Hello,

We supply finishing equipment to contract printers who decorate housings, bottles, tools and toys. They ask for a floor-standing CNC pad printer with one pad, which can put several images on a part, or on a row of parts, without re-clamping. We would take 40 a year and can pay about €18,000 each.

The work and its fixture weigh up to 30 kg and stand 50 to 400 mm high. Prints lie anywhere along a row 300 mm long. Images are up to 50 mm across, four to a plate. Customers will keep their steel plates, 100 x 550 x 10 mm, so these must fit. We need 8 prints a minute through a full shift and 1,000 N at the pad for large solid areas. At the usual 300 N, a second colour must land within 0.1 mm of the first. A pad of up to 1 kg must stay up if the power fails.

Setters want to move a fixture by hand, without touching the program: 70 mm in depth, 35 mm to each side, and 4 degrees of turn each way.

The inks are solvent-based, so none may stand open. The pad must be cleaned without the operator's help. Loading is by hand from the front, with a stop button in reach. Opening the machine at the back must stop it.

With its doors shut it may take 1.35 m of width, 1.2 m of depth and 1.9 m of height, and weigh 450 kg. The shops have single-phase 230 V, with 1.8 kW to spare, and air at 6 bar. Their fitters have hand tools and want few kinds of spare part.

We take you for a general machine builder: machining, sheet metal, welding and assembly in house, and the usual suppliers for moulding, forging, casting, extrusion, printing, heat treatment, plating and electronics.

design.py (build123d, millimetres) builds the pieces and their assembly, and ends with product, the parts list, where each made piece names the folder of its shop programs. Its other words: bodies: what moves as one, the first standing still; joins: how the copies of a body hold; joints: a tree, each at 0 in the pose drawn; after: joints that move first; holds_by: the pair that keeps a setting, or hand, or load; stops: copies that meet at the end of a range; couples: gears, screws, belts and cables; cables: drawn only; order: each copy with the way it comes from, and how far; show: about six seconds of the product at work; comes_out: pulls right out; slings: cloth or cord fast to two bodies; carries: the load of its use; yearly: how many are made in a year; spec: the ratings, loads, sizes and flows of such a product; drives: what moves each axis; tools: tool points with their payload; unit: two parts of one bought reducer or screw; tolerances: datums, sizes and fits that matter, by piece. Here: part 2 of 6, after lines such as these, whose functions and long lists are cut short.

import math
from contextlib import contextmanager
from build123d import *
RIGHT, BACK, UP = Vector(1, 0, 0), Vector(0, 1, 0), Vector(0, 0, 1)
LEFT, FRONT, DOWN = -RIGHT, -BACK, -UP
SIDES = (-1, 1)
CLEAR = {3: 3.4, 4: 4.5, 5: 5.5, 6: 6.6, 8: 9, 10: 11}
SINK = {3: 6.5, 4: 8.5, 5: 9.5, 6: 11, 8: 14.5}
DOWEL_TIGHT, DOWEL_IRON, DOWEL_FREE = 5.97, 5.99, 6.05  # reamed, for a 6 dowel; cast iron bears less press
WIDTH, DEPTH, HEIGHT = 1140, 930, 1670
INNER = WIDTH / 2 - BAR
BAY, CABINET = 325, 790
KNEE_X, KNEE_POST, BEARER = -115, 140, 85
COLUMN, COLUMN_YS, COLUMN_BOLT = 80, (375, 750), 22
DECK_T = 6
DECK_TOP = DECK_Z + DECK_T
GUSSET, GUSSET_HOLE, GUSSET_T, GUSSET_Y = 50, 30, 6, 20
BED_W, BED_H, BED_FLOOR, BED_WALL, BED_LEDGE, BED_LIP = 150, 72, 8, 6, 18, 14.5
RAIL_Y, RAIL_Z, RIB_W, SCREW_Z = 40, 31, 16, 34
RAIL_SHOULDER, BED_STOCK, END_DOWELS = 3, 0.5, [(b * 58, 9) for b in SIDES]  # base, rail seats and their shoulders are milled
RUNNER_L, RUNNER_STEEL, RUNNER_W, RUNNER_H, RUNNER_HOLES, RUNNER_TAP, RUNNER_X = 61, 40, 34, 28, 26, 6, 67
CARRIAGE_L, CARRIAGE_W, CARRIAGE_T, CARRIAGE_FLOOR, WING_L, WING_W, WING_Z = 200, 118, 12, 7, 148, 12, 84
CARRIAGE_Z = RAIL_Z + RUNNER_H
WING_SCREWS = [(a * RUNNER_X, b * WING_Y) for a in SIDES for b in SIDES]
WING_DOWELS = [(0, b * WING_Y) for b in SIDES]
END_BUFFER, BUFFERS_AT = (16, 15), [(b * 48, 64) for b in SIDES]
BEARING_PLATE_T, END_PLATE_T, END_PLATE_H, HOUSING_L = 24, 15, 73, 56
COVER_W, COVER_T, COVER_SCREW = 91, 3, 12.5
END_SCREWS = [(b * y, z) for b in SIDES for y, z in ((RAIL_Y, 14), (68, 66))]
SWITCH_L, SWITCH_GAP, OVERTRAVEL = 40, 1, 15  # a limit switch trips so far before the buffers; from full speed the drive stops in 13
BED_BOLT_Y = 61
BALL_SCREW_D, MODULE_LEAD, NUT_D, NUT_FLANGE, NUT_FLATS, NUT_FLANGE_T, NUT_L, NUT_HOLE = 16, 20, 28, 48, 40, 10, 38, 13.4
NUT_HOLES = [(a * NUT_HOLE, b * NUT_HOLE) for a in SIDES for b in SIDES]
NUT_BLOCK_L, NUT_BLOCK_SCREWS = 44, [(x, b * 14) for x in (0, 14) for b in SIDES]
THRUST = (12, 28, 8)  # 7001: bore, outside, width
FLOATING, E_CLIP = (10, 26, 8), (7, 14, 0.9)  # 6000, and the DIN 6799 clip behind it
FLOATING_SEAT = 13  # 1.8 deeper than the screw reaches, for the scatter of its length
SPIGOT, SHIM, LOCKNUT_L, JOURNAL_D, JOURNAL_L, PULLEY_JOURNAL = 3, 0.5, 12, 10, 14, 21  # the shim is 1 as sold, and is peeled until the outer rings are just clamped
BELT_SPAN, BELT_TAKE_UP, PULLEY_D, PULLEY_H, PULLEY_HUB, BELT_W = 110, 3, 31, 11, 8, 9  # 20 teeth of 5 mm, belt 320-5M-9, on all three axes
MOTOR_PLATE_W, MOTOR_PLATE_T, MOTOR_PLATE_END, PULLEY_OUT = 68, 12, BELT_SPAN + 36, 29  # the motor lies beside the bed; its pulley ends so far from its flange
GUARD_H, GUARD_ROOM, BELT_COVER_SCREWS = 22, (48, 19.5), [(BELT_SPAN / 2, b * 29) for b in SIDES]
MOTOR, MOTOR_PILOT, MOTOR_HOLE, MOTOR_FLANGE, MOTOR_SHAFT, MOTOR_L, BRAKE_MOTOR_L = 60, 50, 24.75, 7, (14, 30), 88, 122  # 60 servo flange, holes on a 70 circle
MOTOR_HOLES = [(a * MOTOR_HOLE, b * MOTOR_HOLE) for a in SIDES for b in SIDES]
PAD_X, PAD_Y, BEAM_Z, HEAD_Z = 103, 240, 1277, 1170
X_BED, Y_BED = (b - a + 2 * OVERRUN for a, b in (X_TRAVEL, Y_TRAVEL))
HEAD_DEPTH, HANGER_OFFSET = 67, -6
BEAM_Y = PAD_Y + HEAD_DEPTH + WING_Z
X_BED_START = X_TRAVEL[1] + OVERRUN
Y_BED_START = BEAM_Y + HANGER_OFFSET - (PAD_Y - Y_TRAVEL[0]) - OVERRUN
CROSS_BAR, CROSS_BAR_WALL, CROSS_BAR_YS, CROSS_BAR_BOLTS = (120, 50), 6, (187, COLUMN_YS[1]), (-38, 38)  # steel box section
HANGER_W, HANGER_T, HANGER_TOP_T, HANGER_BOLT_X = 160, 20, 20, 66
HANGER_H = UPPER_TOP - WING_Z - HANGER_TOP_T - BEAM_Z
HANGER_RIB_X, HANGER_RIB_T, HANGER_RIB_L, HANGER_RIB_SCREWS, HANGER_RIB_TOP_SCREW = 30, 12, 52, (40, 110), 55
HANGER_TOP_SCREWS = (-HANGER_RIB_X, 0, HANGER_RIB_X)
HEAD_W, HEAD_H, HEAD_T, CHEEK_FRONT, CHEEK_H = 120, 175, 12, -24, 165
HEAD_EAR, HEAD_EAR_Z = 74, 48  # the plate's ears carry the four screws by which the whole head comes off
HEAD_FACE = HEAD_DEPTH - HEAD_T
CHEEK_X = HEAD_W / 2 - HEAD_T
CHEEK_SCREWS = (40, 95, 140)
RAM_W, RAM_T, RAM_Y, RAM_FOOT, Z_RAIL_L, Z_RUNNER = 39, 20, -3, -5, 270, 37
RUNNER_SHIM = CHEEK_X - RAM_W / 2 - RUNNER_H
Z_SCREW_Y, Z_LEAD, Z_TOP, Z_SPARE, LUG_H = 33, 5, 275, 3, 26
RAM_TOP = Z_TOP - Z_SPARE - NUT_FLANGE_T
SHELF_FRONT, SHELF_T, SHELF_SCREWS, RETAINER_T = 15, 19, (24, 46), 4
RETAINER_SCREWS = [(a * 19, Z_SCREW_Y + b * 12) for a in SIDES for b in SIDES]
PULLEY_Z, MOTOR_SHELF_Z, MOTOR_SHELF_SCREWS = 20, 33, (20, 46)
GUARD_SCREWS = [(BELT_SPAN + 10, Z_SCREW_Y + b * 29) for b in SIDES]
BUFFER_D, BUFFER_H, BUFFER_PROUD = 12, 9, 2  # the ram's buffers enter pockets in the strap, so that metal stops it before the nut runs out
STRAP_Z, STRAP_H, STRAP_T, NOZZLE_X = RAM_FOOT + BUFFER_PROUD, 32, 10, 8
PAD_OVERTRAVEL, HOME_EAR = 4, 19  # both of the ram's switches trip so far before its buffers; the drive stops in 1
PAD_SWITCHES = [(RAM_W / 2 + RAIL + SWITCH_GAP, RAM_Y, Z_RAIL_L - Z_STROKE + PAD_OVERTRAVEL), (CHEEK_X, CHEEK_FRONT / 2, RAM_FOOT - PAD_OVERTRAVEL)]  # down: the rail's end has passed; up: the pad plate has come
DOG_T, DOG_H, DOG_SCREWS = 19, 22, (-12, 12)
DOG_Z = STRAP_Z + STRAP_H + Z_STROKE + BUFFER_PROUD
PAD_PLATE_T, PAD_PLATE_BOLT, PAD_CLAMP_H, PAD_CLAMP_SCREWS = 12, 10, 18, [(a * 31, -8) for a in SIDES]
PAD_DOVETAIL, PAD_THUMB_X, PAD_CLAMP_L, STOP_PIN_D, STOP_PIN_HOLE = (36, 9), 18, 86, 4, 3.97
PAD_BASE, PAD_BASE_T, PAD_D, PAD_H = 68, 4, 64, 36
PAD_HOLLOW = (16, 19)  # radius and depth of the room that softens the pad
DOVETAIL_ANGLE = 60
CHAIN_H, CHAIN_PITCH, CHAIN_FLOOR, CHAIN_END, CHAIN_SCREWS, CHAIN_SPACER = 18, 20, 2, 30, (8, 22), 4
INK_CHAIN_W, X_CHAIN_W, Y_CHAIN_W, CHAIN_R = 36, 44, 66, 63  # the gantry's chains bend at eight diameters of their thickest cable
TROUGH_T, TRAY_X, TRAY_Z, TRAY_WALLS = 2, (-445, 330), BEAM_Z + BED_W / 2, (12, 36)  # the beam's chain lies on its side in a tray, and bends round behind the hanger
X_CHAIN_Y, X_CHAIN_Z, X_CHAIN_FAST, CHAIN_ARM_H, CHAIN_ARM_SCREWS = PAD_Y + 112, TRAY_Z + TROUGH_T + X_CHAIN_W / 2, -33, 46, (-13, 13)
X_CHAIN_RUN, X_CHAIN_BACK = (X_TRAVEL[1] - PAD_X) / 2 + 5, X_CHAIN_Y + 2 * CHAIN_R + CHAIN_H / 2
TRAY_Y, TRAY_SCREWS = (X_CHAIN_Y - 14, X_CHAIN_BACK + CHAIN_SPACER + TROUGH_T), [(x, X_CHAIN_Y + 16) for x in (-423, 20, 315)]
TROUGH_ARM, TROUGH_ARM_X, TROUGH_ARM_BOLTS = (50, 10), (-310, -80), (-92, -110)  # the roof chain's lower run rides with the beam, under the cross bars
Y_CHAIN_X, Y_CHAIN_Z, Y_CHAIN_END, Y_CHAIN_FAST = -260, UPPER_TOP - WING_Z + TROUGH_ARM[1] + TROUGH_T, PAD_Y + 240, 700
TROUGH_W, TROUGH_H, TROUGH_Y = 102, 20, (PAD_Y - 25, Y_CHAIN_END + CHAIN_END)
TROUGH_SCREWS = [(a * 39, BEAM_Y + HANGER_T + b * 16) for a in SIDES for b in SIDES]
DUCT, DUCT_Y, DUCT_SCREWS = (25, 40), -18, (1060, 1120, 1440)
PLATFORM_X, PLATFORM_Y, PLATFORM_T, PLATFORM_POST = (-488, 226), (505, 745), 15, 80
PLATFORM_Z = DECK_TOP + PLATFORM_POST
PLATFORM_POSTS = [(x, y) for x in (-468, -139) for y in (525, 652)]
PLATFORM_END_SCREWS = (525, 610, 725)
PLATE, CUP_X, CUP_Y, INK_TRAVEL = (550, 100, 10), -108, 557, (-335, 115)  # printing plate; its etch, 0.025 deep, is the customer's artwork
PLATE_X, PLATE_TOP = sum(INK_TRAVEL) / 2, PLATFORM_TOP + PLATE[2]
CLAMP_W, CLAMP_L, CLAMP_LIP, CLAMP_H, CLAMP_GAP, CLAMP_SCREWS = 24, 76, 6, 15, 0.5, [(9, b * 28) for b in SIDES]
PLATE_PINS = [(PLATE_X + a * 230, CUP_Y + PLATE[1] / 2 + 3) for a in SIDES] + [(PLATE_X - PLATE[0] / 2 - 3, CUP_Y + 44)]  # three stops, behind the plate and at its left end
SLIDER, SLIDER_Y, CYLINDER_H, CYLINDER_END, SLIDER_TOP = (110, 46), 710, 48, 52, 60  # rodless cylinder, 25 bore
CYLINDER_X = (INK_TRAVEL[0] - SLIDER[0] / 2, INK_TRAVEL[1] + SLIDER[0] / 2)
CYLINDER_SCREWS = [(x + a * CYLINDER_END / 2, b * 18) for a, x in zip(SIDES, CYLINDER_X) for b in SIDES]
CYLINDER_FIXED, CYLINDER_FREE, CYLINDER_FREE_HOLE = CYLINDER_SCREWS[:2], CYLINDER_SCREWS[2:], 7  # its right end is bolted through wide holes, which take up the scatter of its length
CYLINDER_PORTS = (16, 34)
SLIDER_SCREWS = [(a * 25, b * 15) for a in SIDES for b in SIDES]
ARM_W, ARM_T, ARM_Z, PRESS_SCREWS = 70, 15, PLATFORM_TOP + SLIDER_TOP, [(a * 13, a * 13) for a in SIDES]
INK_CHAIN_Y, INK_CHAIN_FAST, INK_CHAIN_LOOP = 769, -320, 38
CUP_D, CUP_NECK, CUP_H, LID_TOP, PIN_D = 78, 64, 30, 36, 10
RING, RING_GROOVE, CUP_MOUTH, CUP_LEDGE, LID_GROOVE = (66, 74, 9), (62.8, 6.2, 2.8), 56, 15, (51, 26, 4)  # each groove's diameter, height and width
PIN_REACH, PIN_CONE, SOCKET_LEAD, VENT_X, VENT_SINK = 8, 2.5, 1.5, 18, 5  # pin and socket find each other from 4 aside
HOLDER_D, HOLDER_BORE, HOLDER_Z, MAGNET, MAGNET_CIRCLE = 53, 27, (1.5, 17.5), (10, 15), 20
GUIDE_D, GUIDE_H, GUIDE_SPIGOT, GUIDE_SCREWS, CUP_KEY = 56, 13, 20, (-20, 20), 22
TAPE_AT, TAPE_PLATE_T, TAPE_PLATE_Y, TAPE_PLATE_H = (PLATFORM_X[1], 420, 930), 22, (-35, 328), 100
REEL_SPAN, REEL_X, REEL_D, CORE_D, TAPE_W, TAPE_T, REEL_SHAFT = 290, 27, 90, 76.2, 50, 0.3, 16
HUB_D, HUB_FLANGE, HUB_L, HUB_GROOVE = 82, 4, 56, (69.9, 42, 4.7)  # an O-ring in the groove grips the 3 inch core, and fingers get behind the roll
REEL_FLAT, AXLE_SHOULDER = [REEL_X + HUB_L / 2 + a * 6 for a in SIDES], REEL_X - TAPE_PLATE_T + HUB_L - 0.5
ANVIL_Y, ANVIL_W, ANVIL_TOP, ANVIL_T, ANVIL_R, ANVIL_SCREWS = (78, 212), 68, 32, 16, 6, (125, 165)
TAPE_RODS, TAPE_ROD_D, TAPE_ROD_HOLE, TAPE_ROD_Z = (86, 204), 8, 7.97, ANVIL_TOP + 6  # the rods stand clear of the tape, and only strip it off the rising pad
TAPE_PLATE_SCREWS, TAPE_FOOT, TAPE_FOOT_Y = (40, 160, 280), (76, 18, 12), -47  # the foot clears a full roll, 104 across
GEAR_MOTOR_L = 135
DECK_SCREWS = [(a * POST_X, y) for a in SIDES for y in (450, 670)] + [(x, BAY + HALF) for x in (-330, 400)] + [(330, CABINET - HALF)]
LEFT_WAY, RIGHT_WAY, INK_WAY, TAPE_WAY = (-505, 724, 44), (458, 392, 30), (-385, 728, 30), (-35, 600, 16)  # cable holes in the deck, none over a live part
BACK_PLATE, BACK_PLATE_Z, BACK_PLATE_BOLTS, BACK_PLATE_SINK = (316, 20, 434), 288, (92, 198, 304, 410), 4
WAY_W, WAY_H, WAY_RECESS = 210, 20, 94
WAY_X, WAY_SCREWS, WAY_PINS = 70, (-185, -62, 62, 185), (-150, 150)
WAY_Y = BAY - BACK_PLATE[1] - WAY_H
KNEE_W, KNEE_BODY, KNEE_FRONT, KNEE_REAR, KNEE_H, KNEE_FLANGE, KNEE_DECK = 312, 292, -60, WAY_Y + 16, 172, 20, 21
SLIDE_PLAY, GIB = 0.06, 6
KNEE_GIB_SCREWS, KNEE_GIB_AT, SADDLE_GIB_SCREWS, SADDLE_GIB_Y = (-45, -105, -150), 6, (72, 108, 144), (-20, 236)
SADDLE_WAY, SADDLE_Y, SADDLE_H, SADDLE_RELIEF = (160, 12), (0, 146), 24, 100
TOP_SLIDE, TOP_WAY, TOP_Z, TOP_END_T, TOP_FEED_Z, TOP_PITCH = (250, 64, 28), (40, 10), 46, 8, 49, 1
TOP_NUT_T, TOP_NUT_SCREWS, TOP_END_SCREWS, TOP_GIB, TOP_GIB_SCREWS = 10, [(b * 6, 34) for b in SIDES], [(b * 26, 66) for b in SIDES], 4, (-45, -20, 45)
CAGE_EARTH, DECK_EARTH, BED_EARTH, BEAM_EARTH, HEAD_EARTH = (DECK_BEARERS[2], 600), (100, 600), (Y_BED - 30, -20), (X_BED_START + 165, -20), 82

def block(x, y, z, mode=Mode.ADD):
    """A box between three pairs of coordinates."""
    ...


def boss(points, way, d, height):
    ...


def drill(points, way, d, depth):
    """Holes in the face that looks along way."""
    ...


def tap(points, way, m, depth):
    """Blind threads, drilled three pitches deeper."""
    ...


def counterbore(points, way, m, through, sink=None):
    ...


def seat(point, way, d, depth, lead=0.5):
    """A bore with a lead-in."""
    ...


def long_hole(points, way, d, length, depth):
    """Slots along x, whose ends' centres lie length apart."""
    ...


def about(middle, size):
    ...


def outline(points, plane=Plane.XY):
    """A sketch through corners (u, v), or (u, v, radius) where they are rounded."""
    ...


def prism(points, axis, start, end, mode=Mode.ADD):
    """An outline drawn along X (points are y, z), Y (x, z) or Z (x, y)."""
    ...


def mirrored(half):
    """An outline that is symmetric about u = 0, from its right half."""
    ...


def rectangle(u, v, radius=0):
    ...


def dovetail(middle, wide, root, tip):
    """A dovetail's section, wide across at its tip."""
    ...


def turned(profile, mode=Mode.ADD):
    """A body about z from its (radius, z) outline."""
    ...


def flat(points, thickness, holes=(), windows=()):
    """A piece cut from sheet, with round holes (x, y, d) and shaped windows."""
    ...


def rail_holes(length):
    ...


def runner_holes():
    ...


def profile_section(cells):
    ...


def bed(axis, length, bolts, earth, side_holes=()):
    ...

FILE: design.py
def make_traverse_bed():
    return bed("traverse", X_BED, [X_BED_START + a * HANGER_BOLT_X for a in SIDES], BEAM_EARTH, [(X_BED_START - x, BEAM_Y - y) for x, y in TRAY_SCREWS])


def make_transfer_bed():
    return bed("transfer", Y_BED, [y + bolt - Y_BED_START for y in CROSS_BAR_YS for bolt in CROSS_BAR_BOLTS], BED_EARTH)


def end_plate(thickness, inward):
    """What both ends share; the face toward the bed lies at x = 0."""
    outer = -inward.X * thickness
    block((0, outer), about(0, BED_W), (0, END_PLATE_H))
    counterbore([(outer, y, z) for y, z in END_SCREWS], -inward, 5, thickness, 6)
    drill([(0, y, z) for y, z in END_DOWELS], inward, DOWEL_FREE, thickness)
    drill([(0, y, z) for y, z in BUFFERS_AT], inward, 5, thickness)
    tap([(outer / 2, b * COVER_SCREW, END_PLATE_H) for b in SIDES], UP, 4, 8)


def make_bearing_plate():
    with BuildPart() as plate:
        end_plate(BEARING_PLATE_T, RIGHT)
        seat((-BEARING_PLATE_T, 0, SCREW_Z), LEFT, THRUST[1], SPIGOT + 2 * THRUST[2])
        drill([(0, 0, SCREW_Z)], RIGHT, 23, BEARING_PLATE_T)
        tap([(-BEARING_PLATE_T, y, SCREW_Z + z) for y, z in MOTOR_HOLES], LEFT, 5, 14)
    return plate.part


def make_end_plate():
    with BuildPart() as plate:
        end_plate(END_PLATE_T, LEFT)
        seat((0, 0, SCREW_Z), LEFT, FLOATING[1], FLOATING_SEAT)
    return plate.part


def make_coupling_housing():
    """Its spigot, below z = 0, clamps the bearings' outer rings through a shim; the window lets a key reach the coupling."""
    with BuildPart() as housing:
        prism(rectangle(about(0, MOTOR), about(0, MOTOR), 4), "Z", 0, HOUSING_L)
        boss([(0, 0, 0)], DOWN, THRUST[1] - 0.04, SPIGOT - SHIM)
        seat((0, 0, HOUSING_L), UP, MOTOR_PILOT, 4)
        drill([(0, 0, HOUSING_L)], UP, 38, HOUSING_L - 6)
        drill([(0, 0, HOUSING_L)], UP, 23.5, HOUSING_L + SPIGOT)
        drill([(x, y, HOUSING_L) for x, y in MOTOR_HOLES], UP, CLEAR[5], HOUSING_L)
        prism(rectangle((-12, 12), about(HOUSING_L / 2, 36), 6), "Y", 0, MOTOR / 2, Mode.SUBTRACT)
    return housing.part


def motor_slots(y, top, way):
    """The motor slides in these to tension its belt; its nuts are captive in the pockets of the face that looks along way."""
    bolts = [(BELT_SPAN + u, y + v, top) for u, v in MOTOR_HOLES]
    long_hole([(BELT_SPAN, y, top)], way, MOTOR_PILOT + 0.1, BELT_TAKE_UP, MOTOR_PLATE_T)
    long_hole(bolts, way, CLEAR[5], BELT_TAKE_UP, MOTOR_PLATE_T)
    long_hole(bolts, way, 8.2, BELT_TAKE_UP + 3, MOTOR_PLATE_T / 2)


def motor_plate_outline():
    return rectangle((-MOTOR_PLATE_W / 2, MOTOR_PLATE_END), about(0, MOTOR_PLATE_W), 4)


def make_motor_plate():
    """Origin on the screw's axis, x toward the motor. Its spigot, below z = 0, clamps the bearings' outer rings through a shim."""
    t = MOTOR_PLATE_T
    with BuildPart() as plate:
        prism(motor_plate_outline(), "Z", 0, t)
        boss([(0, 0, 0)], DOWN, THRUST[1] - 0.04, SPIGOT - SHIM)
        drill([(0, 0, t)], UP, 23.5, t + SPIGOT)
        counterbore([(x, y, t) for x, y in MOTOR_HOLES], UP, 5, t)
        motor_slots(0, t, UP)
        drill([(x, y, t) for x, y in BELT_COVER_SCREWS], UP, 3, t)
    return plate.part


def make_belt_cover():
    wide, deep = GUARD_ROOM
    with BuildPart() as cover:
        prism(motor_plate_outline(), "Z", 0, GUARD_H)
        prism(rectangle((3 - MOTOR_PLATE_W / 2, MOTOR_PLATE_END - 3), about(0, wide), 6), "Z", 0, deep, Mode.SUBTRACT)
        counterbore([(x, y, GUARD_H) for x, y in BELT_COVER_SCREWS], UP, 3, GUARD_H, 16)
    return cover.part


def carriage_screws():
    return [(a * RUNNER_X + x, b * RAIL_Y + y) for a in SIDES for b in SIDES for x, y in runner_holes()]


def make_carriage():
    high = WING_Z - CARRIAGE_Z
    with BuildPart() as carriage:
        block(about(0, CARRIAGE_L), about(0, CARRIAGE_W), (0, CARRIAGE_T))
        block(about(0, WING_L), about(0, CARRIAGE_W), (0, high))
        block(about(0, CARRIAGE_L), about(0, CARRIAGE_W - 2 * WING_W), (CARRIAGE_T, high), Mode.SUBTRACT)
        counterbore([(x, y, high) for x, y in carriage_screws()], UP, 4, high, high - CARRIAGE_FLOOR)
        counterbore([(x, y, CARRIAGE_T) for x, y in NUT_BLOCK_SCREWS], UP, 5, CARRIAGE_T)
        tap([(x, y, high) for x, y in WING_SCREWS], UP, 6, 15)
        drill([(x, y, high) for x, y in WING_DOWELS], UP, DOWEL_TIGHT, high)
    return carriage.part


def make_nut_block():
    top = CARRIAGE_Z - SCREW_Z
    with BuildPart() as part:
        block(about(0, NUT_BLOCK_L), about(0, NUT_FLATS), (-NUT_FLANGE / 2, top))
        seat((-NUT_BLOCK_L / 2, 0, 0), LEFT, NUT_D, NUT_BLOCK_L)
        tap([(-NUT_BLOCK_L / 2, y, z) for y, z in NUT_HOLES], LEFT, 5, 13)
        tap([(x, y, top) for x, y in NUT_BLOCK_SCREWS], UP, 5, 11)
    return part.part


def cover_screws(length):
    return [(x, b * COVER_SCREW) for x in (-BEARING_PLATE_T / 2, length + END_PLATE_T / 2) for b in SIDES]


def module_cover(length):
    return flat(rectangle((-BEARING_PLATE_T, length + END_PLATE_T), about(0, COVER_W), 2), COVER_T, [(*at, CLEAR[4]) for at in cover_screws(length)])


def make_traverse_cover():
    return module_cover(X_BED)


def make_transfer_cover():
    return module_cover(Y_BED)


# ---------------------------------------------------------------- hanger: origin on the beam's back, level with its middle

def make_hanger_plate():
    with BuildPart() as plate:
        prism(mirrored([(HANGER_W / 2, -BED_W / 2, 5), (HANGER_W / 2, BED_W / 2 + 15), (CARRIAGE_W / 2, HANGER_H)]), "Y", 0, HANGER_T)
        counterbore([(a * HANGER_BOLT_X, HANGER_T, b * BED_BOLT_Y) for a in SIDES for b in SIDES], BACK, 8, HANGER_T, 10)
        counterbore([(a * HANGER_RIB_X, 0, z) for a in SIDES for z in HANGER_RIB_SCREWS], FRONT, 6, HANGER_T, 7)
        tap([(x, HANGER_T / 2, HANGER_H) for x in HANGER_TOP_SCREWS], UP, 8, 17)
    return plate.part


def make_hanger_top():
    with BuildPart() as plate:
        half, (front, rear), tab = CARRIAGE_W / 2 + 4, about(HANGER_OFFSET, WING_L), about(HANGER_T, TROUGH_ARM[0])
        reach = TROUGH_ARM_BOLTS[1] - 10
        prism([(half, front, 5), (half, rear, 5), (-half, rear, 5), (-half, tab[1], 9), (reach, tab[1], 5), (reach, tab[0], 5), (-half, tab[0], 9), (-half, front, 5)], "Z", 0, HANGER_TOP_T)
        drill([(x, HANGER_T, HANGER_TOP_T) for x in TROUGH_ARM_BOLTS], UP, 6, HANGER_TOP_T)
        drill([(y, HANGER_OFFSET + x, 0) for x, y in WING_SCREWS], DOWN, CLEAR[6], HANGER_TOP_T)
        drill([(y, HANGER_OFFSET + x, 0) for x, y in WING_DOWELS], DOWN, DOWEL_FREE, HANGER_TOP_T)
        counterbore([(x, HANGER_T / 2, HANGER_TOP_T) for x in HANGER_TOP_SCREWS], UP, 8, HANGER_TOP_T, 9)
        counterbore([(a * HANGER_RIB_X, HANGER_RIB_TOP_SCREW, HANGER_TOP_T) for a in SIDES], UP, 6, HANGER_TOP_T, 7)
    return plate.part


def make_hanger_rib():
    with BuildPart() as rib:
        prism([(0, 10), (22, 10), (HANGER_RIB_L, HANGER_H - 24), (HANGER_RIB_L, HANGER_H), (0, HANGER_H)], "X", *about(0, HANGER_RIB_T))
        tap([(0, 0, z) for z in HANGER_RIB_SCREWS], FRONT, 6, 14)
        tap([(0, HANGER_RIB_TOP_SCREW - HANGER_T, HANGER_H)], UP, 6, 14)
    return rib.part


# ---------------------------------------------------------------- head

def make_head_plate():
    middle = BEAM_Z - HEAD_Z
    with BuildPart() as plate:
        prism(mirrored([(HEAD_W / 2, 0), (HEAD_W / 2, HEAD_EAR_Z, 3), (HEAD_EAR, HEAD_EAR_Z, 2), (HEAD_EAR, HEAD_H, 2)]), "Y", HEAD_FACE, HEAD_DEPTH)
        drill([(x, HEAD_FACE, middle + z) for x, z in WING_SCREWS], FRONT, CLEAR[6], HEAD_T)
        drill([(x, HEAD_FACE, middle + z) for x, z in WING_DOWELS], FRONT, DOWEL_FREE, HEAD_T)
        counterbore([(a * (CHEEK_X + HEAD_T / 2), HEAD_DEPTH, z) for a in SIDES for z in CHEEK_SCREWS[a > 0:]], BACK, 5, HEAD_T)
        tap([(x, HEAD_FACE + HEAD_T / 2, HEAD_H) for x in CHAIN_ARM_SCREWS], UP, 5, 12)
    return plate.part


def cheek(belt_side):
    """Its inner face lies at x = 0."""
    edge = [(CHEEK_FRONT, 0), (HEAD_FACE, 0)]
    if belt_side:
        edge[:1] = [(CHEEK_FRONT, -HOME_EAR, 4), (0, -HOME_EAR, 4), (0, 0, 3)]
        edge += [(HEAD_FACE, SHELF_T), (SHELF_FRONT, SHELF_T, 2.5), (SHELF_FRONT, PULLEY_Z + PULLEY_H + 1, 2.5), (HEAD_FACE, PULLEY_Z + PULLEY_H + 1)]
    side = 1 if belt_side else -1
    with BuildPart() as plate:
        prism(edge + [(HEAD_FACE, CHEEK_H), (15, CHEEK_H), (CHEEK_FRONT, 95)], "X", *sorted((0, side * HEAD_T)))
        drill([(0, RAM_Y + y, Z_RUNNER + z) for y, z in runner_holes()], LEFT * side, CLEAR[4], HEAD_T)
        drill([(0, y, SHELF_T / 2) for y in SHELF_SCREWS], LEFT * side, CLEAR[5], HEAD_T)
        tap([(side * HEAD_T / 2, HEAD_FACE, z) for z in (CHEEK_SCREWS[1:] if belt_side else CHEEK_SCREWS)], BACK, 5, 11)
        tap([(side * HEAD_T / 2, CHEEK_FRONT, STRAP_Z + STRAP_H / 2)], FRONT, 5, 12)
        if belt_side:
            counterbore([(0, y, MOTOR_SHELF_Z + MOTOR_PLATE_T / 2) for y in MOTOR_SHELF_SCREWS], LEFT, 5, HEAD_T)
            drill([(0, y, z) for _, y, z in PAD_SWITCHES], LEFT, 12, HEAD_T)
    return plate.part


def make_left_cheek():
    return cheek(False)


def make_right_cheek():
    return cheek(True)


def make_runner_shim():
    """Picked for thickness, to the gap that is left between runner and cheek."""
    return flat(rectangle(about(0, RUNNER_STEEL), about(0, RUNNER_W), 2), RUNNER_SHIM, [(*at, CLEAR[4]) for at in runner_holes()])


def make_bearing_shelf():
    with BuildPart() as shelf:
        block(about(0, 2 * CHEEK_X), (SHELF_FRONT, HEAD_FACE), (0, SHELF_T))
        seat((0, Z_SCREW_Y, 0), DOWN, THRUST[1], 2 * THRUST[2] + SHIM)
        drill([(0, Z_SCREW_Y, 0)], DOWN, 23, SHELF_T)
        tap([(x, y, 0) for x, y in RETAINER_SCREWS], DOWN, 4, 10)
        for side in SIDES:
            tap([(side * CHEEK_X, y, SHELF_T / 2) for y in SHELF_SCREWS], RIGHT * side, 5, 14)
    return shelf.part


def make_retainer():
    return flat(rectangle((-26, 26), about(Z_SCREW_Y, 37), 4), RETAINER_T, [(*at, CLEAR[4]) for at in RETAINER_SCREWS] + [(0, Z_SCREW_Y, 23.5)])


def make_motor_shelf():
    span = about(Z_SCREW_Y, MOTOR_PLATE_W)
    with BuildPart() as shelf:
        prism([(HEAD_W / 2, span[0]), (MOTOR_PLATE_END, span[0], 4), (MOTOR_PLATE_END, span[1], 4), (HEAD_W / 2, span[1])], "Z", 0, MOTOR_PLATE_T)
        motor_slots(Z_SCREW_Y, 0, DOWN)
        drill([(x, y, 0) for x, y in GUARD_SCREWS], DOWN, 3, MOTOR_PLATE_T)
        tap([(HEAD_W / 2, y, MOTOR_PLATE_T / 2) for y in MOTOR_SHELF_SCREWS], LEFT, 5, 11)
    return shelf.part


def make_belt_guard():
    """Hangs under the motor shelf, open toward the head."""
    wide, deep = GUARD_ROOM
    with BuildPart() as guard:
        prism(rectangle((HEAD_W / 2 + 6, MOTOR_PLATE_END), about(Z_SCREW_Y, MOTOR_PLATE_W), 4), "Z", -GUARD_H, 0)
        prism(rectangle((HEAD_W / 2 - 10, MOTOR_PLATE_END - 3), about(Z_SCREW_Y, wide), 6), "Z", -deep, 0, Mode.SUBTRACT)
        counterbore([(x, y, -GUARD_H) for x, y in GUARD_SCREWS], DOWN, 3, GUARD_H, 16)
    return guard.part


def make_ram():
    front, rear = about(RAM_Y, RAM_T)
    lug = Z_SCREW_Y + NUT_FLATS / 2
    with BuildPart() as ram:
        prism([(front, RAM_FOOT), (rear, RAM_FOOT), (rear, RAM_TOP - LUG_H, 9), (lug, RAM_TOP - LUG_H), (lug, RAM_TOP), (front, RAM_TOP)], "X", *about(0, RAM_W))
        seat((0, Z_SCREW_Y, RAM_TOP), UP, NUT_D, LUG_H + 9)
        tap([(x, Z_SCREW_Y + y, RAM_TOP) for x, y in NUT_HOLES], UP, 5, 13)
        for side in SIDES:
            tap([(side * RAM_W / 2, RAM_Y, z) for z in rail_holes(Z_RAIL_L)], RIGHT * side, 4, 12)
        tap([(a * PAD_PLATE_BOLT, RAM_Y, RAM_FOOT) for a in SIDES], DOWN, 6, 12)
        tap([(x, front, DOG_Z + DOG_H / 2) for x in DOG_SCREWS], FRONT, 6, 14)
    return ram.part


def make_stop_dog():
    """Stands on the ram's face, and carries the buffer that ends the stroke."""
    face = RAM_Y - RAM_T / 2
    with BuildPart() as dog:
        block(about(0, RAM_W), (face - DOG_T, face), (0, DOG_H))
        counterbore([(x, face - DOG_T, DOG_H / 2) for x in DOG_SCREWS], FRONT, 6, DOG_T)
        tap([(0, CHEEK_FRONT, 0)], DOWN, 5, 9)
    return dog.part


def make_strap():
    """Ties the cheeks; both of the ram's buffers meet its middle."""
    front, nose = CHEEK_FRONT - STRAP_T, RAM_Y - RAM_T / 2 - 2
    with BuildPart() as strap:
        prism(mirrored([(HEAD_W / 2, front), (HEAD_W / 2, CHEEK_FRONT), (18, CHEEK_FRONT, 6), (18, nose)]), "Z", 0, STRAP_H)
        drill([(a * (CHEEK_X + HEAD_T / 2), front, STRAP_H / 2) for a in SIDES], FRONT, CLEAR[5], STRAP_T)
        tap([(NOZZLE_X, front, STRAP_H / 2)], FRONT, 5, 9)
        for z, way in ((0, DOWN), (STRAP_H, UP)):
            drill([(0, CHEEK_FRONT, z)], way, BUFFER_D + 3, BUFFER_H - BUFFER_PROUD)
    return strap.part


def make_pad_plate():
    with BuildPart() as plate:
        prism(rectangle(about(0, 2 * (CHEEK_X - SWITCH_GAP)), (-34, 12), 3), "Z", 0, PAD_PLATE_T)
        counterbore([(a * PAD_PLATE_BOLT, RAM_Y, 0) for a in SIDES], DOWN, 6, PAD_PLATE_T)
        drill([(x, y, 0) for x, y in PAD_CLAMP_SCREWS], DOWN, CLEAR[5], PAD_PLATE_T)
        drill([(0, CHEEK_FRONT, 0)], DOWN, 5, PAD_PLATE_T)
    return plate.part


def make_pad_clamp():
    wide, deep = PAD_DOVETAIL
    with BuildPart() as clamp:
        block(about(0, PAD_CLAMP_L), (-30, 30), (0, PAD_CLAMP_H))
        prism(dovetail(0, wide + 0.4, 0, deep + 0.3), "X", *about(0, PAD_CLAMP_L), Mode.SUBTRACT)
        drill([((PAD_BASE + STOP_PIN_D) / 2, 0, PAD_CLAMP_H)], UP, STOP_PIN_HOLE, PAD_CLAMP_H)
        drill([(x, y, PAD_CLAMP_H) for x, y in PAD_CLAMP_SCREWS], UP, 5, PAD_CLAMP_H)
        drill([(a * PAD_PLATE_BOLT, RAM_Y, PAD_CLAMP_H) for a in SIDES], UP, SINK[6], PAD_CLAMP_H)
        drill([(PAD_THUMB_X, -30, deep / 2 + 0.5)], FRONT, 5, 20)
    return clamp.part


def make_pad_base():
    """It slides in from the left as far as the stop pin; the dovetail's corners are cut back to lead it in."""
    end, tip = PAD_BASE / 2, PAD_DOVETAIL[0] / 2
    with BuildPart() as base:
        prism(rectangle(about(0, PAD_BASE), about(0, PAD_BASE), 6), "Z", -PAD_BASE_T, 0)
        prism(dovetail(0, PAD_DOVETAIL[0], 0, PAD_DOVETAIL[1]), "X", *about(0, PAD_BASE))
        for a, b in ((a, b) for a in SIDES for b in SIDES):
            prism([(a * (end - 6), b * tip), (a * end, b * (tip - 3)), (a * end, b * tip)], "Z", 0, PAD_DOVETAIL[1], Mode.SUBTRACT)
    return base.part


def make_pad():
    """A round pad with a blunt point, which rolls the air out as it is pressed down."""
    r, (wide, deep) = PAD_D / 2, PAD_HOLLOW
    with BuildPart() as pad:
        with BuildSketch(Plane.XZ):
            with BuildLine():
                Line((0, -PAD_H), (0, -deep))
                Spline((0, -deep), (wide, 0), tangents=((1, 0), (0.1, 1)))
                Polyline((wide, 0), (r, 0), (r - 0.5, -16))
                Spline((r - 0.5, -16), (22, -28), (0, -PAD_H), tangents=((-0.03, -1), (-1, -0.1)))
            make_face()
        revolve(axis=Axis.Z)
    return pad.part


# ---------------------------------------------------------------- drag chains

def make_chain(wide, radius, lower, upper, outward=False):
    """One end lies on z = 0 at x = 0; the lower run goes toward -x and the upper one comes back over it. The upper end has its floor inside the loop, or outward."""
    middle, bend = CHAIN_H / 2, math.pi * radius

    def link_at(s):
        if s < lower:
            return Location((-s, 0, middle))
        if s > lower + bend:
            return Location((s - 2 * lower - bend, 0, middle + 2 * radius))
        turn = (s - lower) / radius
        return Location((-lower - radius * math.sin(turn), 0, middle + radius - radius * math.cos(turn)), (0, math.degrees(turn), 0))

    length = lower + bend + upper
    count = round(length / CHAIN_PITCH)
    with BuildPart() as chain:
        with BuildSketch(Plane.XZ):
            with BuildLine():
                Line((0, middle), (-lower, middle))
                ThreePointArc((-lower, middle), (-lower - radius, middle + radius), (-lower, middle + 2 * radius))
                Line((-lower, middle + 2 * radius), (upper - lower, middle + 2 * radius))
            trace(line_width=CHAIN_H - 4)
        extrude(amount=wide / 2 - 1, both=True)
        block((-lower - 2 * radius, upper), about(0, wide - 6), (0, 3 * radius), Mode.SUBTRACT)
        with Locations(*(link_at((k + 0.5) * length / count) for k in range(count))):
            Box(11, wide, CHAIN_H - 1)
            Box(11, wide - 6, CHAIN_H - 2 * CHAIN_FLOOR, mode=Mode.SUBTRACT)
        for x, z, rise in ((0, 0, 0), (upper - lower, 2 * radius, outward * (CHAIN_H - CHAIN_FLOOR))):
            block((x, x + CHAIN_END), about(0, wide), (z, z + CHAIN_H))
            block((x, x + CHAIN_END), about(0, wide - 6), (z, z + CHAIN_H), Mode.SUBTRACT)
            block((x, x + CHAIN_END), about(0, wide), (z + rise, z + rise + CHAIN_FLOOR))
            drill([(x + dx, 0, z + rise + CHAIN_FLOOR) for dx in CHAIN_SCREWS], UP, CLEAR[4], CHAIN_FLOOR)
    return chain.part


def channel(wide, high, t):
    """The section of a bent channel that stands on v = 0; the inside radius is one thickness."""
    return mirrored([(wide / 2, 0, 2 * t), (wide / 2, high), (wide / 2 - t, high), (wide / 2 - t, t, t)])


def tray_floor():
    """Between the two bends. It is notched for the hanger."""
    (front, rear), t, notch, end = TRAY_Y, TROUGH_T, -HANGER_W / 2 - 5, X_CHAIN_FAST + CHAIN_END + 5
    strip, finger = X_CHAIN_Y + 26, X_CHAIN_BACK - CHAIN_H - 3
    return [(TRAY_X[0], front + 2 * t), (TRAY_X[1], front + 2 * t), (TRAY_X[1], strip), (notch, strip, 5), (notch, finger, 5), (end, finger), (end, rear - 2 * t), (TRAY_X[0], rear - 2 * t)]


def make_chain_trough():
    t, floor = TROUGH_T, tray_floor()
    with BuildPart() as trough:
        prism(floor, "Z", 0, t)
        for y, inward, high, end in zip(TRAY_Y, (1, -1), TRAY_WALLS, (TRAY_X[1], floor[-2][0])):
            wall = [(2 * t, 0), (0, 0, 2 * t - 0.001), (0, high), (t, high), (t, t, t - 0.001), (2 * t, t)]
            prism([(y + inward * p[0], *p[1:]) for p in wall], "X", TRAY_X[0], end)
        drill([(x, y, t) for x, y in TRAY_SCREWS], UP, CLEAR[4], t)
        drill([(X_CHAIN_FAST + x, TRAY_Y[1], X_CHAIN_Z - TRAY_Z) for x in CHAIN_SCREWS], BACK, CLEAR[4], t)
    return trough.part


def roof_trough_holes():
    return TROUGH_SCREWS + [(0, Y_CHAIN_END + y) for y in CHAIN_SCREWS]


def make_roof_trough():
    with BuildPart() as trough:
        prism(channel(TROUGH_W, TROUGH_H, TROUGH_T), "Y", *TROUGH_Y)
        drill([(x, y, TROUGH_T) for x, y in roof_trough_holes()], UP, CLEAR[4], TROUGH_T)
    return trough.part


def make_trough_arm():
    """Reaches out from the hanger's top, whose origin it shares in plan, and carries the roof chain's trough."""
    wide, thick = TROUGH_ARM
    with BuildPart() as arm:
        block(TROUGH_ARM_X, about(HANGER_T, wide), (0, thick))
        drill([(x, HANGER_T, thick) for x in TROUGH_ARM_BOLTS], UP, CLEAR[6], thick)
        drill([(Y_CHAIN_X + x, y - BEAM_Y, thick) for x, y in TROUGH_SCREWS], UP, 4, thick)
    return arm.part


def make_chain_spacer():
    return flat(rectangle((0, CHAIN_END), about(0, 20), 2), CHAIN_SPACER, [(x, 0, CLEAR[4]) for x in CHAIN_SCREWS])


def make_duct(span):
    """Slotted wiring duct with its lid: its back at x = 0, z from its lower end."""
    (deep, wide), length = DUCT, span[1] - span[0]
    with BuildPart() as duct:
        block((0, deep), about(0, wide), (0, length))
        block((1.5, deep - 1.5), about(0, wide - 3), (0, length), Mode.SUBTRACT)
        with Locations(*((deep / 2, 0, 10 + 12.5 * k) for k in range(int(length / 12.5) - 1))):
            Box(deep - 7, wide, 6, mode=Mode.SUBTRACT)
        spots = [(deep, 0, z - span[0]) for z in DUCT_SCREWS if span[0] < z < span[1]]
        drill(spots, RIGHT, CLEAR[5], deep)
        drill(spots, RIGHT, 11, 1.5)
    return duct.part


def make_chain_arm():
    """Reaches over the tray's front wall to the chain's moving end."""
    reach, under = X_CHAIN_Y - CHAIN_H / 2 - PAD_Y, TRAY_Z + TRAY_WALLS[0] + 3 - HEAD_Z - HEAD_H
    with BuildPart() as arm:
        prism([(HEAD_FACE, 0), (HEAD_DEPTH, 0), (HEAD_DEPTH, under, 7), (reach, under), (reach, CHAIN_ARM_H), (HEAD_FACE, CHAIN_ARM_H)], "X", -22, 22)
        counterbore([(x, HEAD_FACE + HEAD_T / 2, CHAIN_ARM_H) for x in CHAIN_ARM_SCREWS], UP, 5, CHAIN_ARM_H, CHAIN_ARM_H - 40)
        tap([(x - CHAIN_END / 2, reach, X_CHAIN_Z - HEAD_Z - HEAD_H) for x in CHAIN_SCREWS], BACK, 4, 10)
        tap([(0, HEAD_EARTH, CHAIN_ARM_H)], UP, 4, 8)
    return arm.part


# ---------------------------------------------------------------- deck and plate station

def deck_threads():
    gussets = [(a * (INNER - GUSSET_HOLE), y + GUSSET_Y, 6) for a in SIDES for y in COLUMN_YS]
    return gussets + [(INK_CHAIN_FAST - x, INK_CHAIN_Y, 4) for x in CHAIN_SCREWS] + [(*tape_foot_screw(), 5), (*DECK_EARTH, 4)]

def tape_foot_screw():
    return TAPE_AT[0] + TAPE_PLATE_T + TAPE_FOOT[0] - 12, TAPE_AT[1] + TAPE_FOOT_Y


def make_deck():
    holes = [(*at, CLEAR[6]) for at in DECK_SCREWS] + [(*at, CLEAR[8]) for at in PLATFORM_POSTS] + [(TAPE_AT[0] + TAPE_PLATE_T / 2, TAPE_AT[1] + y, CLEAR[6]) for y in TAPE_PLATE_SCREWS]
    return flat(rectangle(about(0, WIDTH), (BAY, CABINET), 3), DECK_T, holes + deck_threads() + [LEFT_WAY, RIGHT_WAY, INK_WAY, TAPE_WAY])


def make_platform_post():
    with BuildPart() as post:
        extrude(profile_section(1), PLATFORM_POST)
        drill([(0, 0, 0)], DOWN, 8, 22)
        drill([(0, 0, PLATFORM_POST)], UP, 8, 22)
    return post.part


def clamp_screws():
    return [(PLATE_X + a * (PLATE[0] / 2 + CLAMP_GAP + x), CUP_Y + y) for a in SIDES for x, y in CLAMP_SCREWS]


def make_platform():
    t = PLATFORM_T
    with BuildPart() as platform:
        block(PLATFORM_X, PLATFORM_Y, (0, t))
        counterbore([(x, y, t) for x, y in PLATFORM_POSTS], UP, 8, t, 9)
        drill([(x, y, t) for x, y in clamp_screws()], UP, 6, t)
        drill([(x, SLIDER_Y + y, t) for x, y in CYLINDER_FIXED], UP, 5, t)
        drill([(x, SLIDER_Y + y, t) for x, y in CYLINDER_FREE], UP, CYLINDER_FREE_HOLE, t)
        drill([(x, y, t) for x, y in PLATE_PINS], UP, DOWEL_TIGHT, t)
        tap([(PLATFORM_X[1], y, t / 2) for y in PLATFORM_END_SCREWS], RIGHT, 6, 15)
    return platform.part


def make_printing_plate():
    """Ground, then lapped to a mirror for the etch. With its clamps eased it slides out to the front, the cup on it, and the two are turned over together."""
    with BuildPart() as plate:
        block(about(0, PLATE[0]), about(0, PLATE[1]), (0, PLATE[2]))
    return plate.part


def make_plate_clamp():
    """Its lip reaches over the plate's end from x = 0. The heel stands on the platform; the gap under the middle lets the screws draw the lip down."""
    heel = CLAMP_W - CLAMP_LIP
    with BuildPart() as clamp:
        prism([(heel, 0), (heel, CLAMP_H), (-CLAMP_LIP, CLAMP_H), (-CLAMP_LIP, PLATE[2]), (0, PLATE[2]), (0, 1), (heel - 4, 1), (heel - 4, 0)], "Y", *about(0, CLAMP_L))
        drill([(x, y, CLAMP_H) for x, y in CLAMP_SCREWS], UP, CLEAR[6], CLAMP_H)
    return clamp.part


def make_ink_cylinder():
    with BuildPart() as cylinder:
        prism(mirrored([(25, 0), (25, 18), (22, 18), (22, 24), (25, 24), (25, CYLINDER_H, 3)]), "X", *CYLINDER_X)
        for side, x in zip(SIDES, CYLINDER_X):
            block((x, x + side * CYLINDER_END), about(0, 54), (0, SLIDER_TOP - 5))
        drill([(CYLINDER_X[0] - CYLINDER_END, 0, z) for z in CYLINDER_PORTS], LEFT, 6, 12)
        counterbore([(x, y, SLIDER_TOP - 5) for x, y in CYLINDER_SCREWS], UP, 5, SLIDER_TOP, 15)
    return cylinder.part


def make_ink_slider():
    with BuildPart() as slider:
        block(about(0, SLIDER[0]), about(0, SLIDER[1]), (CYLINDER_H + 0.05, SLIDER_TOP))
        drill([(x, y, SLIDER_TOP) for x, y in SLIDER_SCREWS], UP, 5, 10)
    return slider.part


def make_reed_switch():
    with BuildPart() as switch:
        block((-12, 12), (0, 5), (-3, 3))
    return switch.part


def make_cup_arm():
    """Origin on the cup's axis."""
    tail = INK_CHAIN_Y + INK_CHAIN_W / 2 - CUP_Y
    with BuildPart() as arm:
        prism(rectangle(about(0, ARM_W), (-30, tail), 8), "Z", 0, ARM_T)
        seat((0, 0, 0), DOWN, GUIDE_SPIGOT, ARM_T)
        drill([(0, CUP_KEY, 0)], DOWN, DOWEL_TIGHT, ARM_T)
        drill([(x, 0, 0) for x in GUIDE_SCREWS], DOWN, 4, ARM_T)
        counterbore([(x, SLIDER_Y - CUP_Y + y, ARM_T) for x, y in SLIDER_SCREWS], UP, 5, ARM_T, 7)
        drill([(x, y, ARM_T) for x, y in PRESS_SCREWS], UP, 5, ARM_T)
        drill([(15 - x, INK_CHAIN_Y - CUP_Y, ARM_T) for x in CHAIN_SCREWS], UP, 4, ARM_T)
    return arm.part


def make_pin_guide():
    """Takes the cup's side load off the cylinder's rod."""
    bore, spigot = PIN_D / 2 + 0.05, GUIDE_SPIGOT / 2 - 0.03
    with BuildPart() as guide:
        turned([(bore, -GUIDE_H), (GUIDE_D / 2 - 1, -GUIDE_H), (GUIDE_D / 2, 1 - GUIDE_H), (GUIDE_D / 2, 0), (spigot, 0), (spigot, 9.5), (spigot - 0.5, 10), (bore, 10)])
        drill([(0, CUP_KEY, 0)], UP, 6.2, GUIDE_H)
        counterbore([(x, 0, -GUIDE_H) for x in GUIDE_SCREWS], DOWN, 4, GUIDE_H)
    return guide.part


def make_press_cylinder():
    """Compact cylinder, 20 bore; its rod is the pin that drives the cup, and at 2 bar it adds 50 N to the magnets' pull."""
    reach = ARM_Z + ARM_T - PLATE_TOP - LID_TOP + PIN_REACH  # the rod stands out for good, though it draws back to free the cup
    with BuildPart() as cylinder:
        prism(rectangle(about(0, 36), about(0, 36), 4), "Z", 0, 28)
        turned([(0, 0), (PIN_D / 2, 0), (PIN_D / 2, PIN_CONE - reach), (PIN_D / 2 - PIN_CONE, -reach), (0, -reach)])
        boss([(-18, 0, 18)], LEFT, 10, 10)
        drill([(-28, 0, 18)], LEFT, 6, 8)
        counterbore([(x, y, 28) for x, y in PRESS_SCREWS], UP, 5, 28, 8)
    return cylinder.part


def make_ink_cup():
    """The doctor ring is pushed on over an O-ring, which seals it and holds it; the magnets pull on the ledge."""
    r, neck, mouth, spigot, (root, z, wide) = CUP_D / 2, CUP_NECK / 2, CUP_MOUTH / 2, RING[0] / 2 - 0.1, RING_GROOVE
    with BuildPart() as cup:
        turned([(spigot - 0.5, 3), (spigot, 3.5), (spigot, RING[2]), (r, RING[2]), (r, 20), (neck, 25), (neck, CUP_H), (mouth + 0.6, CUP_H), (mouth, CUP_H - 1.5), (mouth, CUP_LEDGE),
                (HOLDER_D / 2, CUP_LEDGE), (HOLDER_D / 2, 3)])
        turned(rectangle((root / 2, spigot), about(z, wide)), Mode.SUBTRACT)
    return cup.part


def make_cup_lid():
    """A plug with an O-ring. It has a socket for the drive pin, and a slot for the dowel that keeps the cup from spinning; the slot is open to the back. The vent screw is shut once the lid is home."""
    plug, rim, (root, z, wide) = CUP_MOUTH / 2 - 0.1, CUP_D / 2 - 3, LID_GROOVE
    with BuildPart() as lid:
        turned([(0, CUP_H - 8), (plug - 0.5, CUP_H - 8), (plug, CUP_H - 7.5), (plug, CUP_H), (rim, CUP_H), (rim, LID_TOP - 1), (rim - 1, LID_TOP), (0, LID_TOP)])
        turned(rectangle((root / 2, plug), about(z, wide)), Mode.SUBTRACT)
        seat((0, 0, LID_TOP), UP, PIN_D + 0.1, PIN_REACH, SOCKET_LEAD)
        drill([(VENT_X, 0, LID_TOP)], UP, 4, LID_TOP)
        drill([(VENT_X, 0, LID_TOP)], UP, SINK[4], VENT_SINK)
        drill([(0, CUP_KEY, LID_TOP)], UP, 6.2, 4)
        prism(mirrored([(3.1, CUP_KEY), (3.1, CUP_KEY + 5), (8, rim + 1)]), "Z", LID_TOP - 4, LID_TOP, Mode.SUBTRACT)
    return lid.part


def magnet_spots(z):
    return [(MAGNET_CIRCLE * math.cos(k * math.pi / 3), MAGNET_CIRCLE * math.sin(k * math.pi / 3), z) for k in range(6)]


def make_magnet_holder():
    """The ink stands in its bore. The magnets are nickel plated, and are bonded in flush on a floor 1 thick."""
    bore, r, rim, (low, high) = HOLDER_BORE / 2, HOLDER_D / 2 - 0.1, CUP_MOUTH / 2 - 0.1, HOLDER_Z
    with BuildPart() as holder:
        turned([(bore, low), (r, low), (r, CUP_LEDGE), (rim, CUP_LEDGE), (rim, high), (bore, high)])
        drill(magnet_spots(high), UP, MAGNET[0] + 0.1, high - low - 1)
    return holder.part


def make_doctor_ring():
    """Ceramic, lapped to an edge 0.2 wide on a 70 circle."""
    with BuildPart() as ring:
        turned([(34.9, 0), (35.1, 0), (RING[1] / 2, 3), (RING[1] / 2, RING[2]), (RING[0] / 2, RING[2]), (RING[0] / 2, 3)])
    return ring.part


def make_magnet():
    with BuildPart() as magnet:
        boss([(0, 0, 0)], UP, *MAGNET)
    return magnet.part


# ---------------------------------------------------------------- tape cleaner

def make_tape_plate():
    t, foot = TAPE_PLATE_T, DECK_TOP - TAPE_AT[2]
    with BuildPart() as plate:
        (front, rear), toe, top = TAPE_PLATE_Y, TAPE_FOOT_Y - TAPE_FOOT[1] / 2, foot + TAPE_PLATE_H
        prism([(toe, foot), (rear, foot), (rear, top), (front, top), (front, foot + 15, 7), (toe, foot + 15)], "X", 0, t)
        seat((0, 0, 0), LEFT, THRUST[1], SPIGOT + 2 * THRUST[2])
        drill([(0, 0, 0)], LEFT, 23, t)
        tap([(0, y, z) for y, z in MOTOR_HOLES], LEFT, 5, 14)
        drill([(t, REEL_SPAN, 0)], RIGHT, 8, t)
        drill([(t, y, TAPE_ROD_Z) for y in TAPE_RODS], RIGHT, TAPE_ROD_HOLE, t)
        drill([(t, y, ANVIL_TOP - ANVIL_T / 2) for y in ANVIL_SCREWS], RIGHT, 5, t)
        counterbore([(t, y - TAPE_AT[1], PLATFORM_Z + PLATFORM_T / 2 - TAPE_AT[2]) for y in PLATFORM_END_SCREWS], RIGHT, 6, t, 10)
        counterbore([(0, TAPE_FOOT_Y, foot + TAPE_FOOT[2] / 2 + 1)], LEFT, 5, t, 9)
        tap([(t / 2, y, foot) for y in TAPE_PLATE_SCREWS], DOWN, 6, 14)
    return plate.part


def make_tape_foot():
    length, wide, high = TAPE_FOOT
    with BuildPart() as foot:
        block((0, length), about(0, wide), (0, high))
        tap([(0, 0, high / 2 + 1)], LEFT, 5, 14)
        counterbore([(length - 12, 0, high)], UP, 5, high, 6)
    return foot.part


def make_anvil():
    with BuildPart() as anvil:
        under = ANVIL_TOP - ANVIL_T
        prism([(ANVIL_Y[0], under), (ANVIL_Y[1], under), (ANVIL_Y[1], ANVIL_TOP, ANVIL_R), (ANVIL_Y[0], ANVIL_TOP, ANVIL_R)], "X", 0, ANVIL_W)
        counterbore([(ANVIL_W, y, ANVIL_TOP - ANVIL_T / 2) for y in ANVIL_SCREWS], RIGHT, 5, ANVIL_W, 30)
    return anvil.part


def make_reel_shaft():
    """Along z from the plate's motor side."""
    thread_end, shoulder, end = SPIGOT - LOCKNUT_L, SPIGOT + 2 * THRUST[2], REEL_X + HUB_L
    journal, r = JOURNAL_D / 2, REEL_SHAFT / 2 - 0.02
    with BuildPart() as shaft:
        turned([(0, thread_end - JOURNAL_L), (journal - 0.5, thread_end - JOURNAL_L), (journal, thread_end - JOURNAL_L + 0.5), (journal, thread_end - 1), (THRUST[0] / 2, thread_end), (THRUST[0] / 2, shoulder),
                (r, shoulder), (r, end - 0.5), (r - 0.5, end), (0, end)])
        block((r - 1, r + 1), about(0, 20), REEL_FLAT, Mode.SUBTRACT)
    return shaft.part


def make_reel_axle():
    """Screwed into the plate, whose face lies at z = 0."""
    r, collar = REEL_SHAFT / 2 - 0.05, REEL_X - TAPE_PLATE_T
    end = AXLE_SHOULDER
    with BuildPart() as axle:
        turned([(0, -16), (3.2, -16), (4, -15.2), (4, -2.5), (3, -2.5), (3, 0), (11, 0), (11, collar), (r, collar), (r, end), (3, end), (3, end + 2.5), (4, end + 2.5), (4, end + 19.2), (3.2, end + 20), (0, end + 20)])
        drill([(r, 0, end / 2)], RIGHT, 4.5, 2 * r)  # for the pin that tightens it
    return axle.part


def make_reel_hub():
    r, (root, z, wide) = CORE_D / 2 - 0.2, HUB_GROOVE
    with BuildPart() as hub:
        turned([(REEL_SHAFT / 2, 0), (HUB_D / 2, 0), (HUB_D / 2, HUB_FLANGE), (r, HUB_FLANGE), (r, HUB_L - 1.5), (r - 1.5, HUB_L), (REEL_SHAFT / 2, HUB_L)])
        turned(rectangle((root / 2, r), about(z, wide)), Mode.SUBTRACT)
        drill([(r, 0, HUB_L / 2)], RIGHT, 6, r)
        drill([(r, 0, HUB_L / 2)], RIGHT, CLEAR[6], 14)
    return hub.part


def make_drag_washer():
    with BuildPart() as washer:
        turned(rectangle((4.5, 15), (0, 3)))
    return washer.part


def make_knurled_nut():
    with BuildPart() as nut:
        turned([(4, 0), (15, 0), (15, 6), (8, 6), (8, 12), (4, 12)])
    return nut.part


def make_tape():
    """From the underside of the take-up roll over the anvil to the underside of the supply roll, so that its adhesive faces the pad and touches nothing else. A positive radius is passed over."""
    corner = ANVIL_TOP - ANVIL_R
    rounds = [(0, 0, -REEL_D / 2), (ANVIL_Y[0] + ANVIL_R, corner, ANVIL_R), (ANVIL_Y[1] - ANVIL_R, corner, ANVIL_R), (REEL_SPAN, 0, -REEL_D / 2)]
    rounds = [(Vector(y, z), r + math.copysign(TAPE_T / 2, r)) for y, z, r in rounds]
    spans = []
    for (a, ra), (b, rb) in zip(rounds, rounds[1:]):
        angle = math.atan2((b - a).Y, (b - a).X) + math.acos((ra - rb) / (b - a).length)
        normal = Vector(math.cos(angle), math.sin(angle))
        spans.append((a + normal * ra, b + normal * rb))
    with BuildPart() as tape:
        with BuildSketch(Plane.YZ):
            with BuildLine():
                for start, end in spans:
                    Line(start, end)
                for (start, end), (after, _) in zip(spans, spans[1:]):
                    TangentArc(end, after, tangent=end - start)
            trace(line_width=TAPE_T)
        extrude(amount=TAPE_W)
    return tape.part


def make_gear_motor():
    with BuildPart() as motor:
        prism(rectangle(about(0, MOTOR + 4), about(0, MOTOR + 4), 8), "Z", -GEAR_MOTOR_L, 0)
        for x, y in MOTOR_HOLES:
            block((x * 0.8, x * 1.4), (y * 0.8, y * 1.4), (-GEAR_MOTOR_L, -MOTOR_FLANGE), Mode.SUBTRACT)
        for z in (-42, -72):
            turned(rectangle((29, 50), about(z, 6)), Mode.SUBTRACT)
        boss([(0, 0, 0)], UP, MOTOR_PILOT - 0.02, 3)
        drill([(x, y, 0) for x, y in MOTOR_HOLES], UP, CLEAR[5], MOTOR_FLANGE)
        drill([(0, 0, 3)], UP, MOTOR_SHAFT[0] + 0.06, 43)
    return motor.part


def make_gear_motor_encoder():
    with BuildPart() as encoder:
        turned([(0, -GEAR_MOTOR_L), (27, -GEAR_MOTOR_L), (27, -GEAR_MOTOR_L - 26, 4), (0, -GEAR_MOTOR_L - 26)])
    return encoder.part


# ---------------------------------------------------------------- knee table

def groove(middle, wide, root, tip, gib):
    """A female dovetail with its play, and with room for a gib on its + side (on its - side if gib is negative)."""
    return dovetail(middle + gib / 2, wide + abs(gib) + 2 * SLIDE_PLAY, root, tip)


def gib_section(thick, depth):
    """Its sliding face runs from (0, 0), on the groove's floor, toward the mouth."""
    lean = (depth - 0.5) / math.tan(math.radians(DOVETAIL_ANGLE))
    return [(0, 0), (thick, 0), (thick - lean, depth - 0.5), (-lean, depth - 0.5)]


def gib(thick, depth, span, screws, m, at):
    """Dimples, so far from the groove's floor, take the tips of its screws."""
    with BuildPart() as strip:
        prism(gib_section(thick, depth), "Z", *span)
        drill([(thick, at, z) for z in screws], RIGHT, CLEAR[m], dimple(thick, at))
    return strip.part


def dimple(thick, at):
    """How far a gib screw's tip lies inside the groove's widest line."""
    return round(at / math.tan(math.radians(DOVETAIL_ANGLE)) + thick / 3, 1)


def make_knee_gib():
    return gib(GIB, KNEE_REAR - WAY_Y, (6 - KNEE_H, -SADDLE_WAY[1] - 2), KNEE_GIB_SCREWS, 6, KNEE_GIB_AT)


def make_saddle_gib():
    return gib(GIB, SADDLE_WAY[1], [-y for y in SADDLE_GIB_Y[::-1]], [-y for y in SADDLE_GIB_SCREWS], 6, SADDLE_WAY[1] / 2)


def make_top_gib():
    return gib(TOP_GIB, TOP_WAY[1], about(0, TOP_SLIDE[0] - 2), TOP_GIB_SCREWS, 4, TOP_WAY[1] / 2)


def make_back_plate():
    """Origin in the middle of its back. Its screws are sunk, for the knee passes over them."""
    wide, thick, high = BACK_PLATE
    with BuildPart() as plate:
        prism(rectangle(about(0, wide), about(0, high), 3), "Z", 0, thick)
        counterbore([(a * KNEE_POST, z - high / 2, thick) for a in SIDES for z in BACK_PLATE_BOLTS], UP, 6, thick, BACK_PLATE_SINK)
        for ys, d in ((WAY_SCREWS, CLEAR[8]), (WAY_PINS, DOWEL_FREE)):
            drill([(a * WAY_X, y, thick) for a in SIDES for y in ys], UP, d, thick)
    return plate.part


def make_knee_way():
    """One half of the upright dovetail; the plate's face lies at z = 0."""
    with BuildPart() as way:
        prism([(WAY_RECESS / 2, 0), *dovetail(0, WAY_W, 0, WAY_H)[1:3], (WAY_RECESS / 2, WAY_H)], "Y", *about(0, BACK_PLATE[2]))
        block((WAY_W / 2 - 0.6, WAY_W), about(0, BACK_PLATE[2]), (0, WAY_H), Mode.SUBTRACT)  # a land in place of the knife edge
        tap([(WAY_X, y, 0) for y in WAY_SCREWS], DOWN, 8, 12)
        drill([(WAY_X, y, 0) for y in WAY_PINS], DOWN, DOWEL_IRON, 13)
    return way.part


def tapered(x, y, top, bottom, draft, radius, mode=Mode.ADD):
    """A block with round corners whose sides lean in by draft on the way down."""
    lean = (top - bottom) * math.tan(math.radians(draft))
    lower = rectangle((x[0] + lean, x[1] - lean), (y[0] + lean, y[1] - lean), radius)
    return loft([outline(rectangle(x, y, radius), Plane.XY.offset(top)), outline(lower, Plane.XY.offset(bottom))], mode=mode)
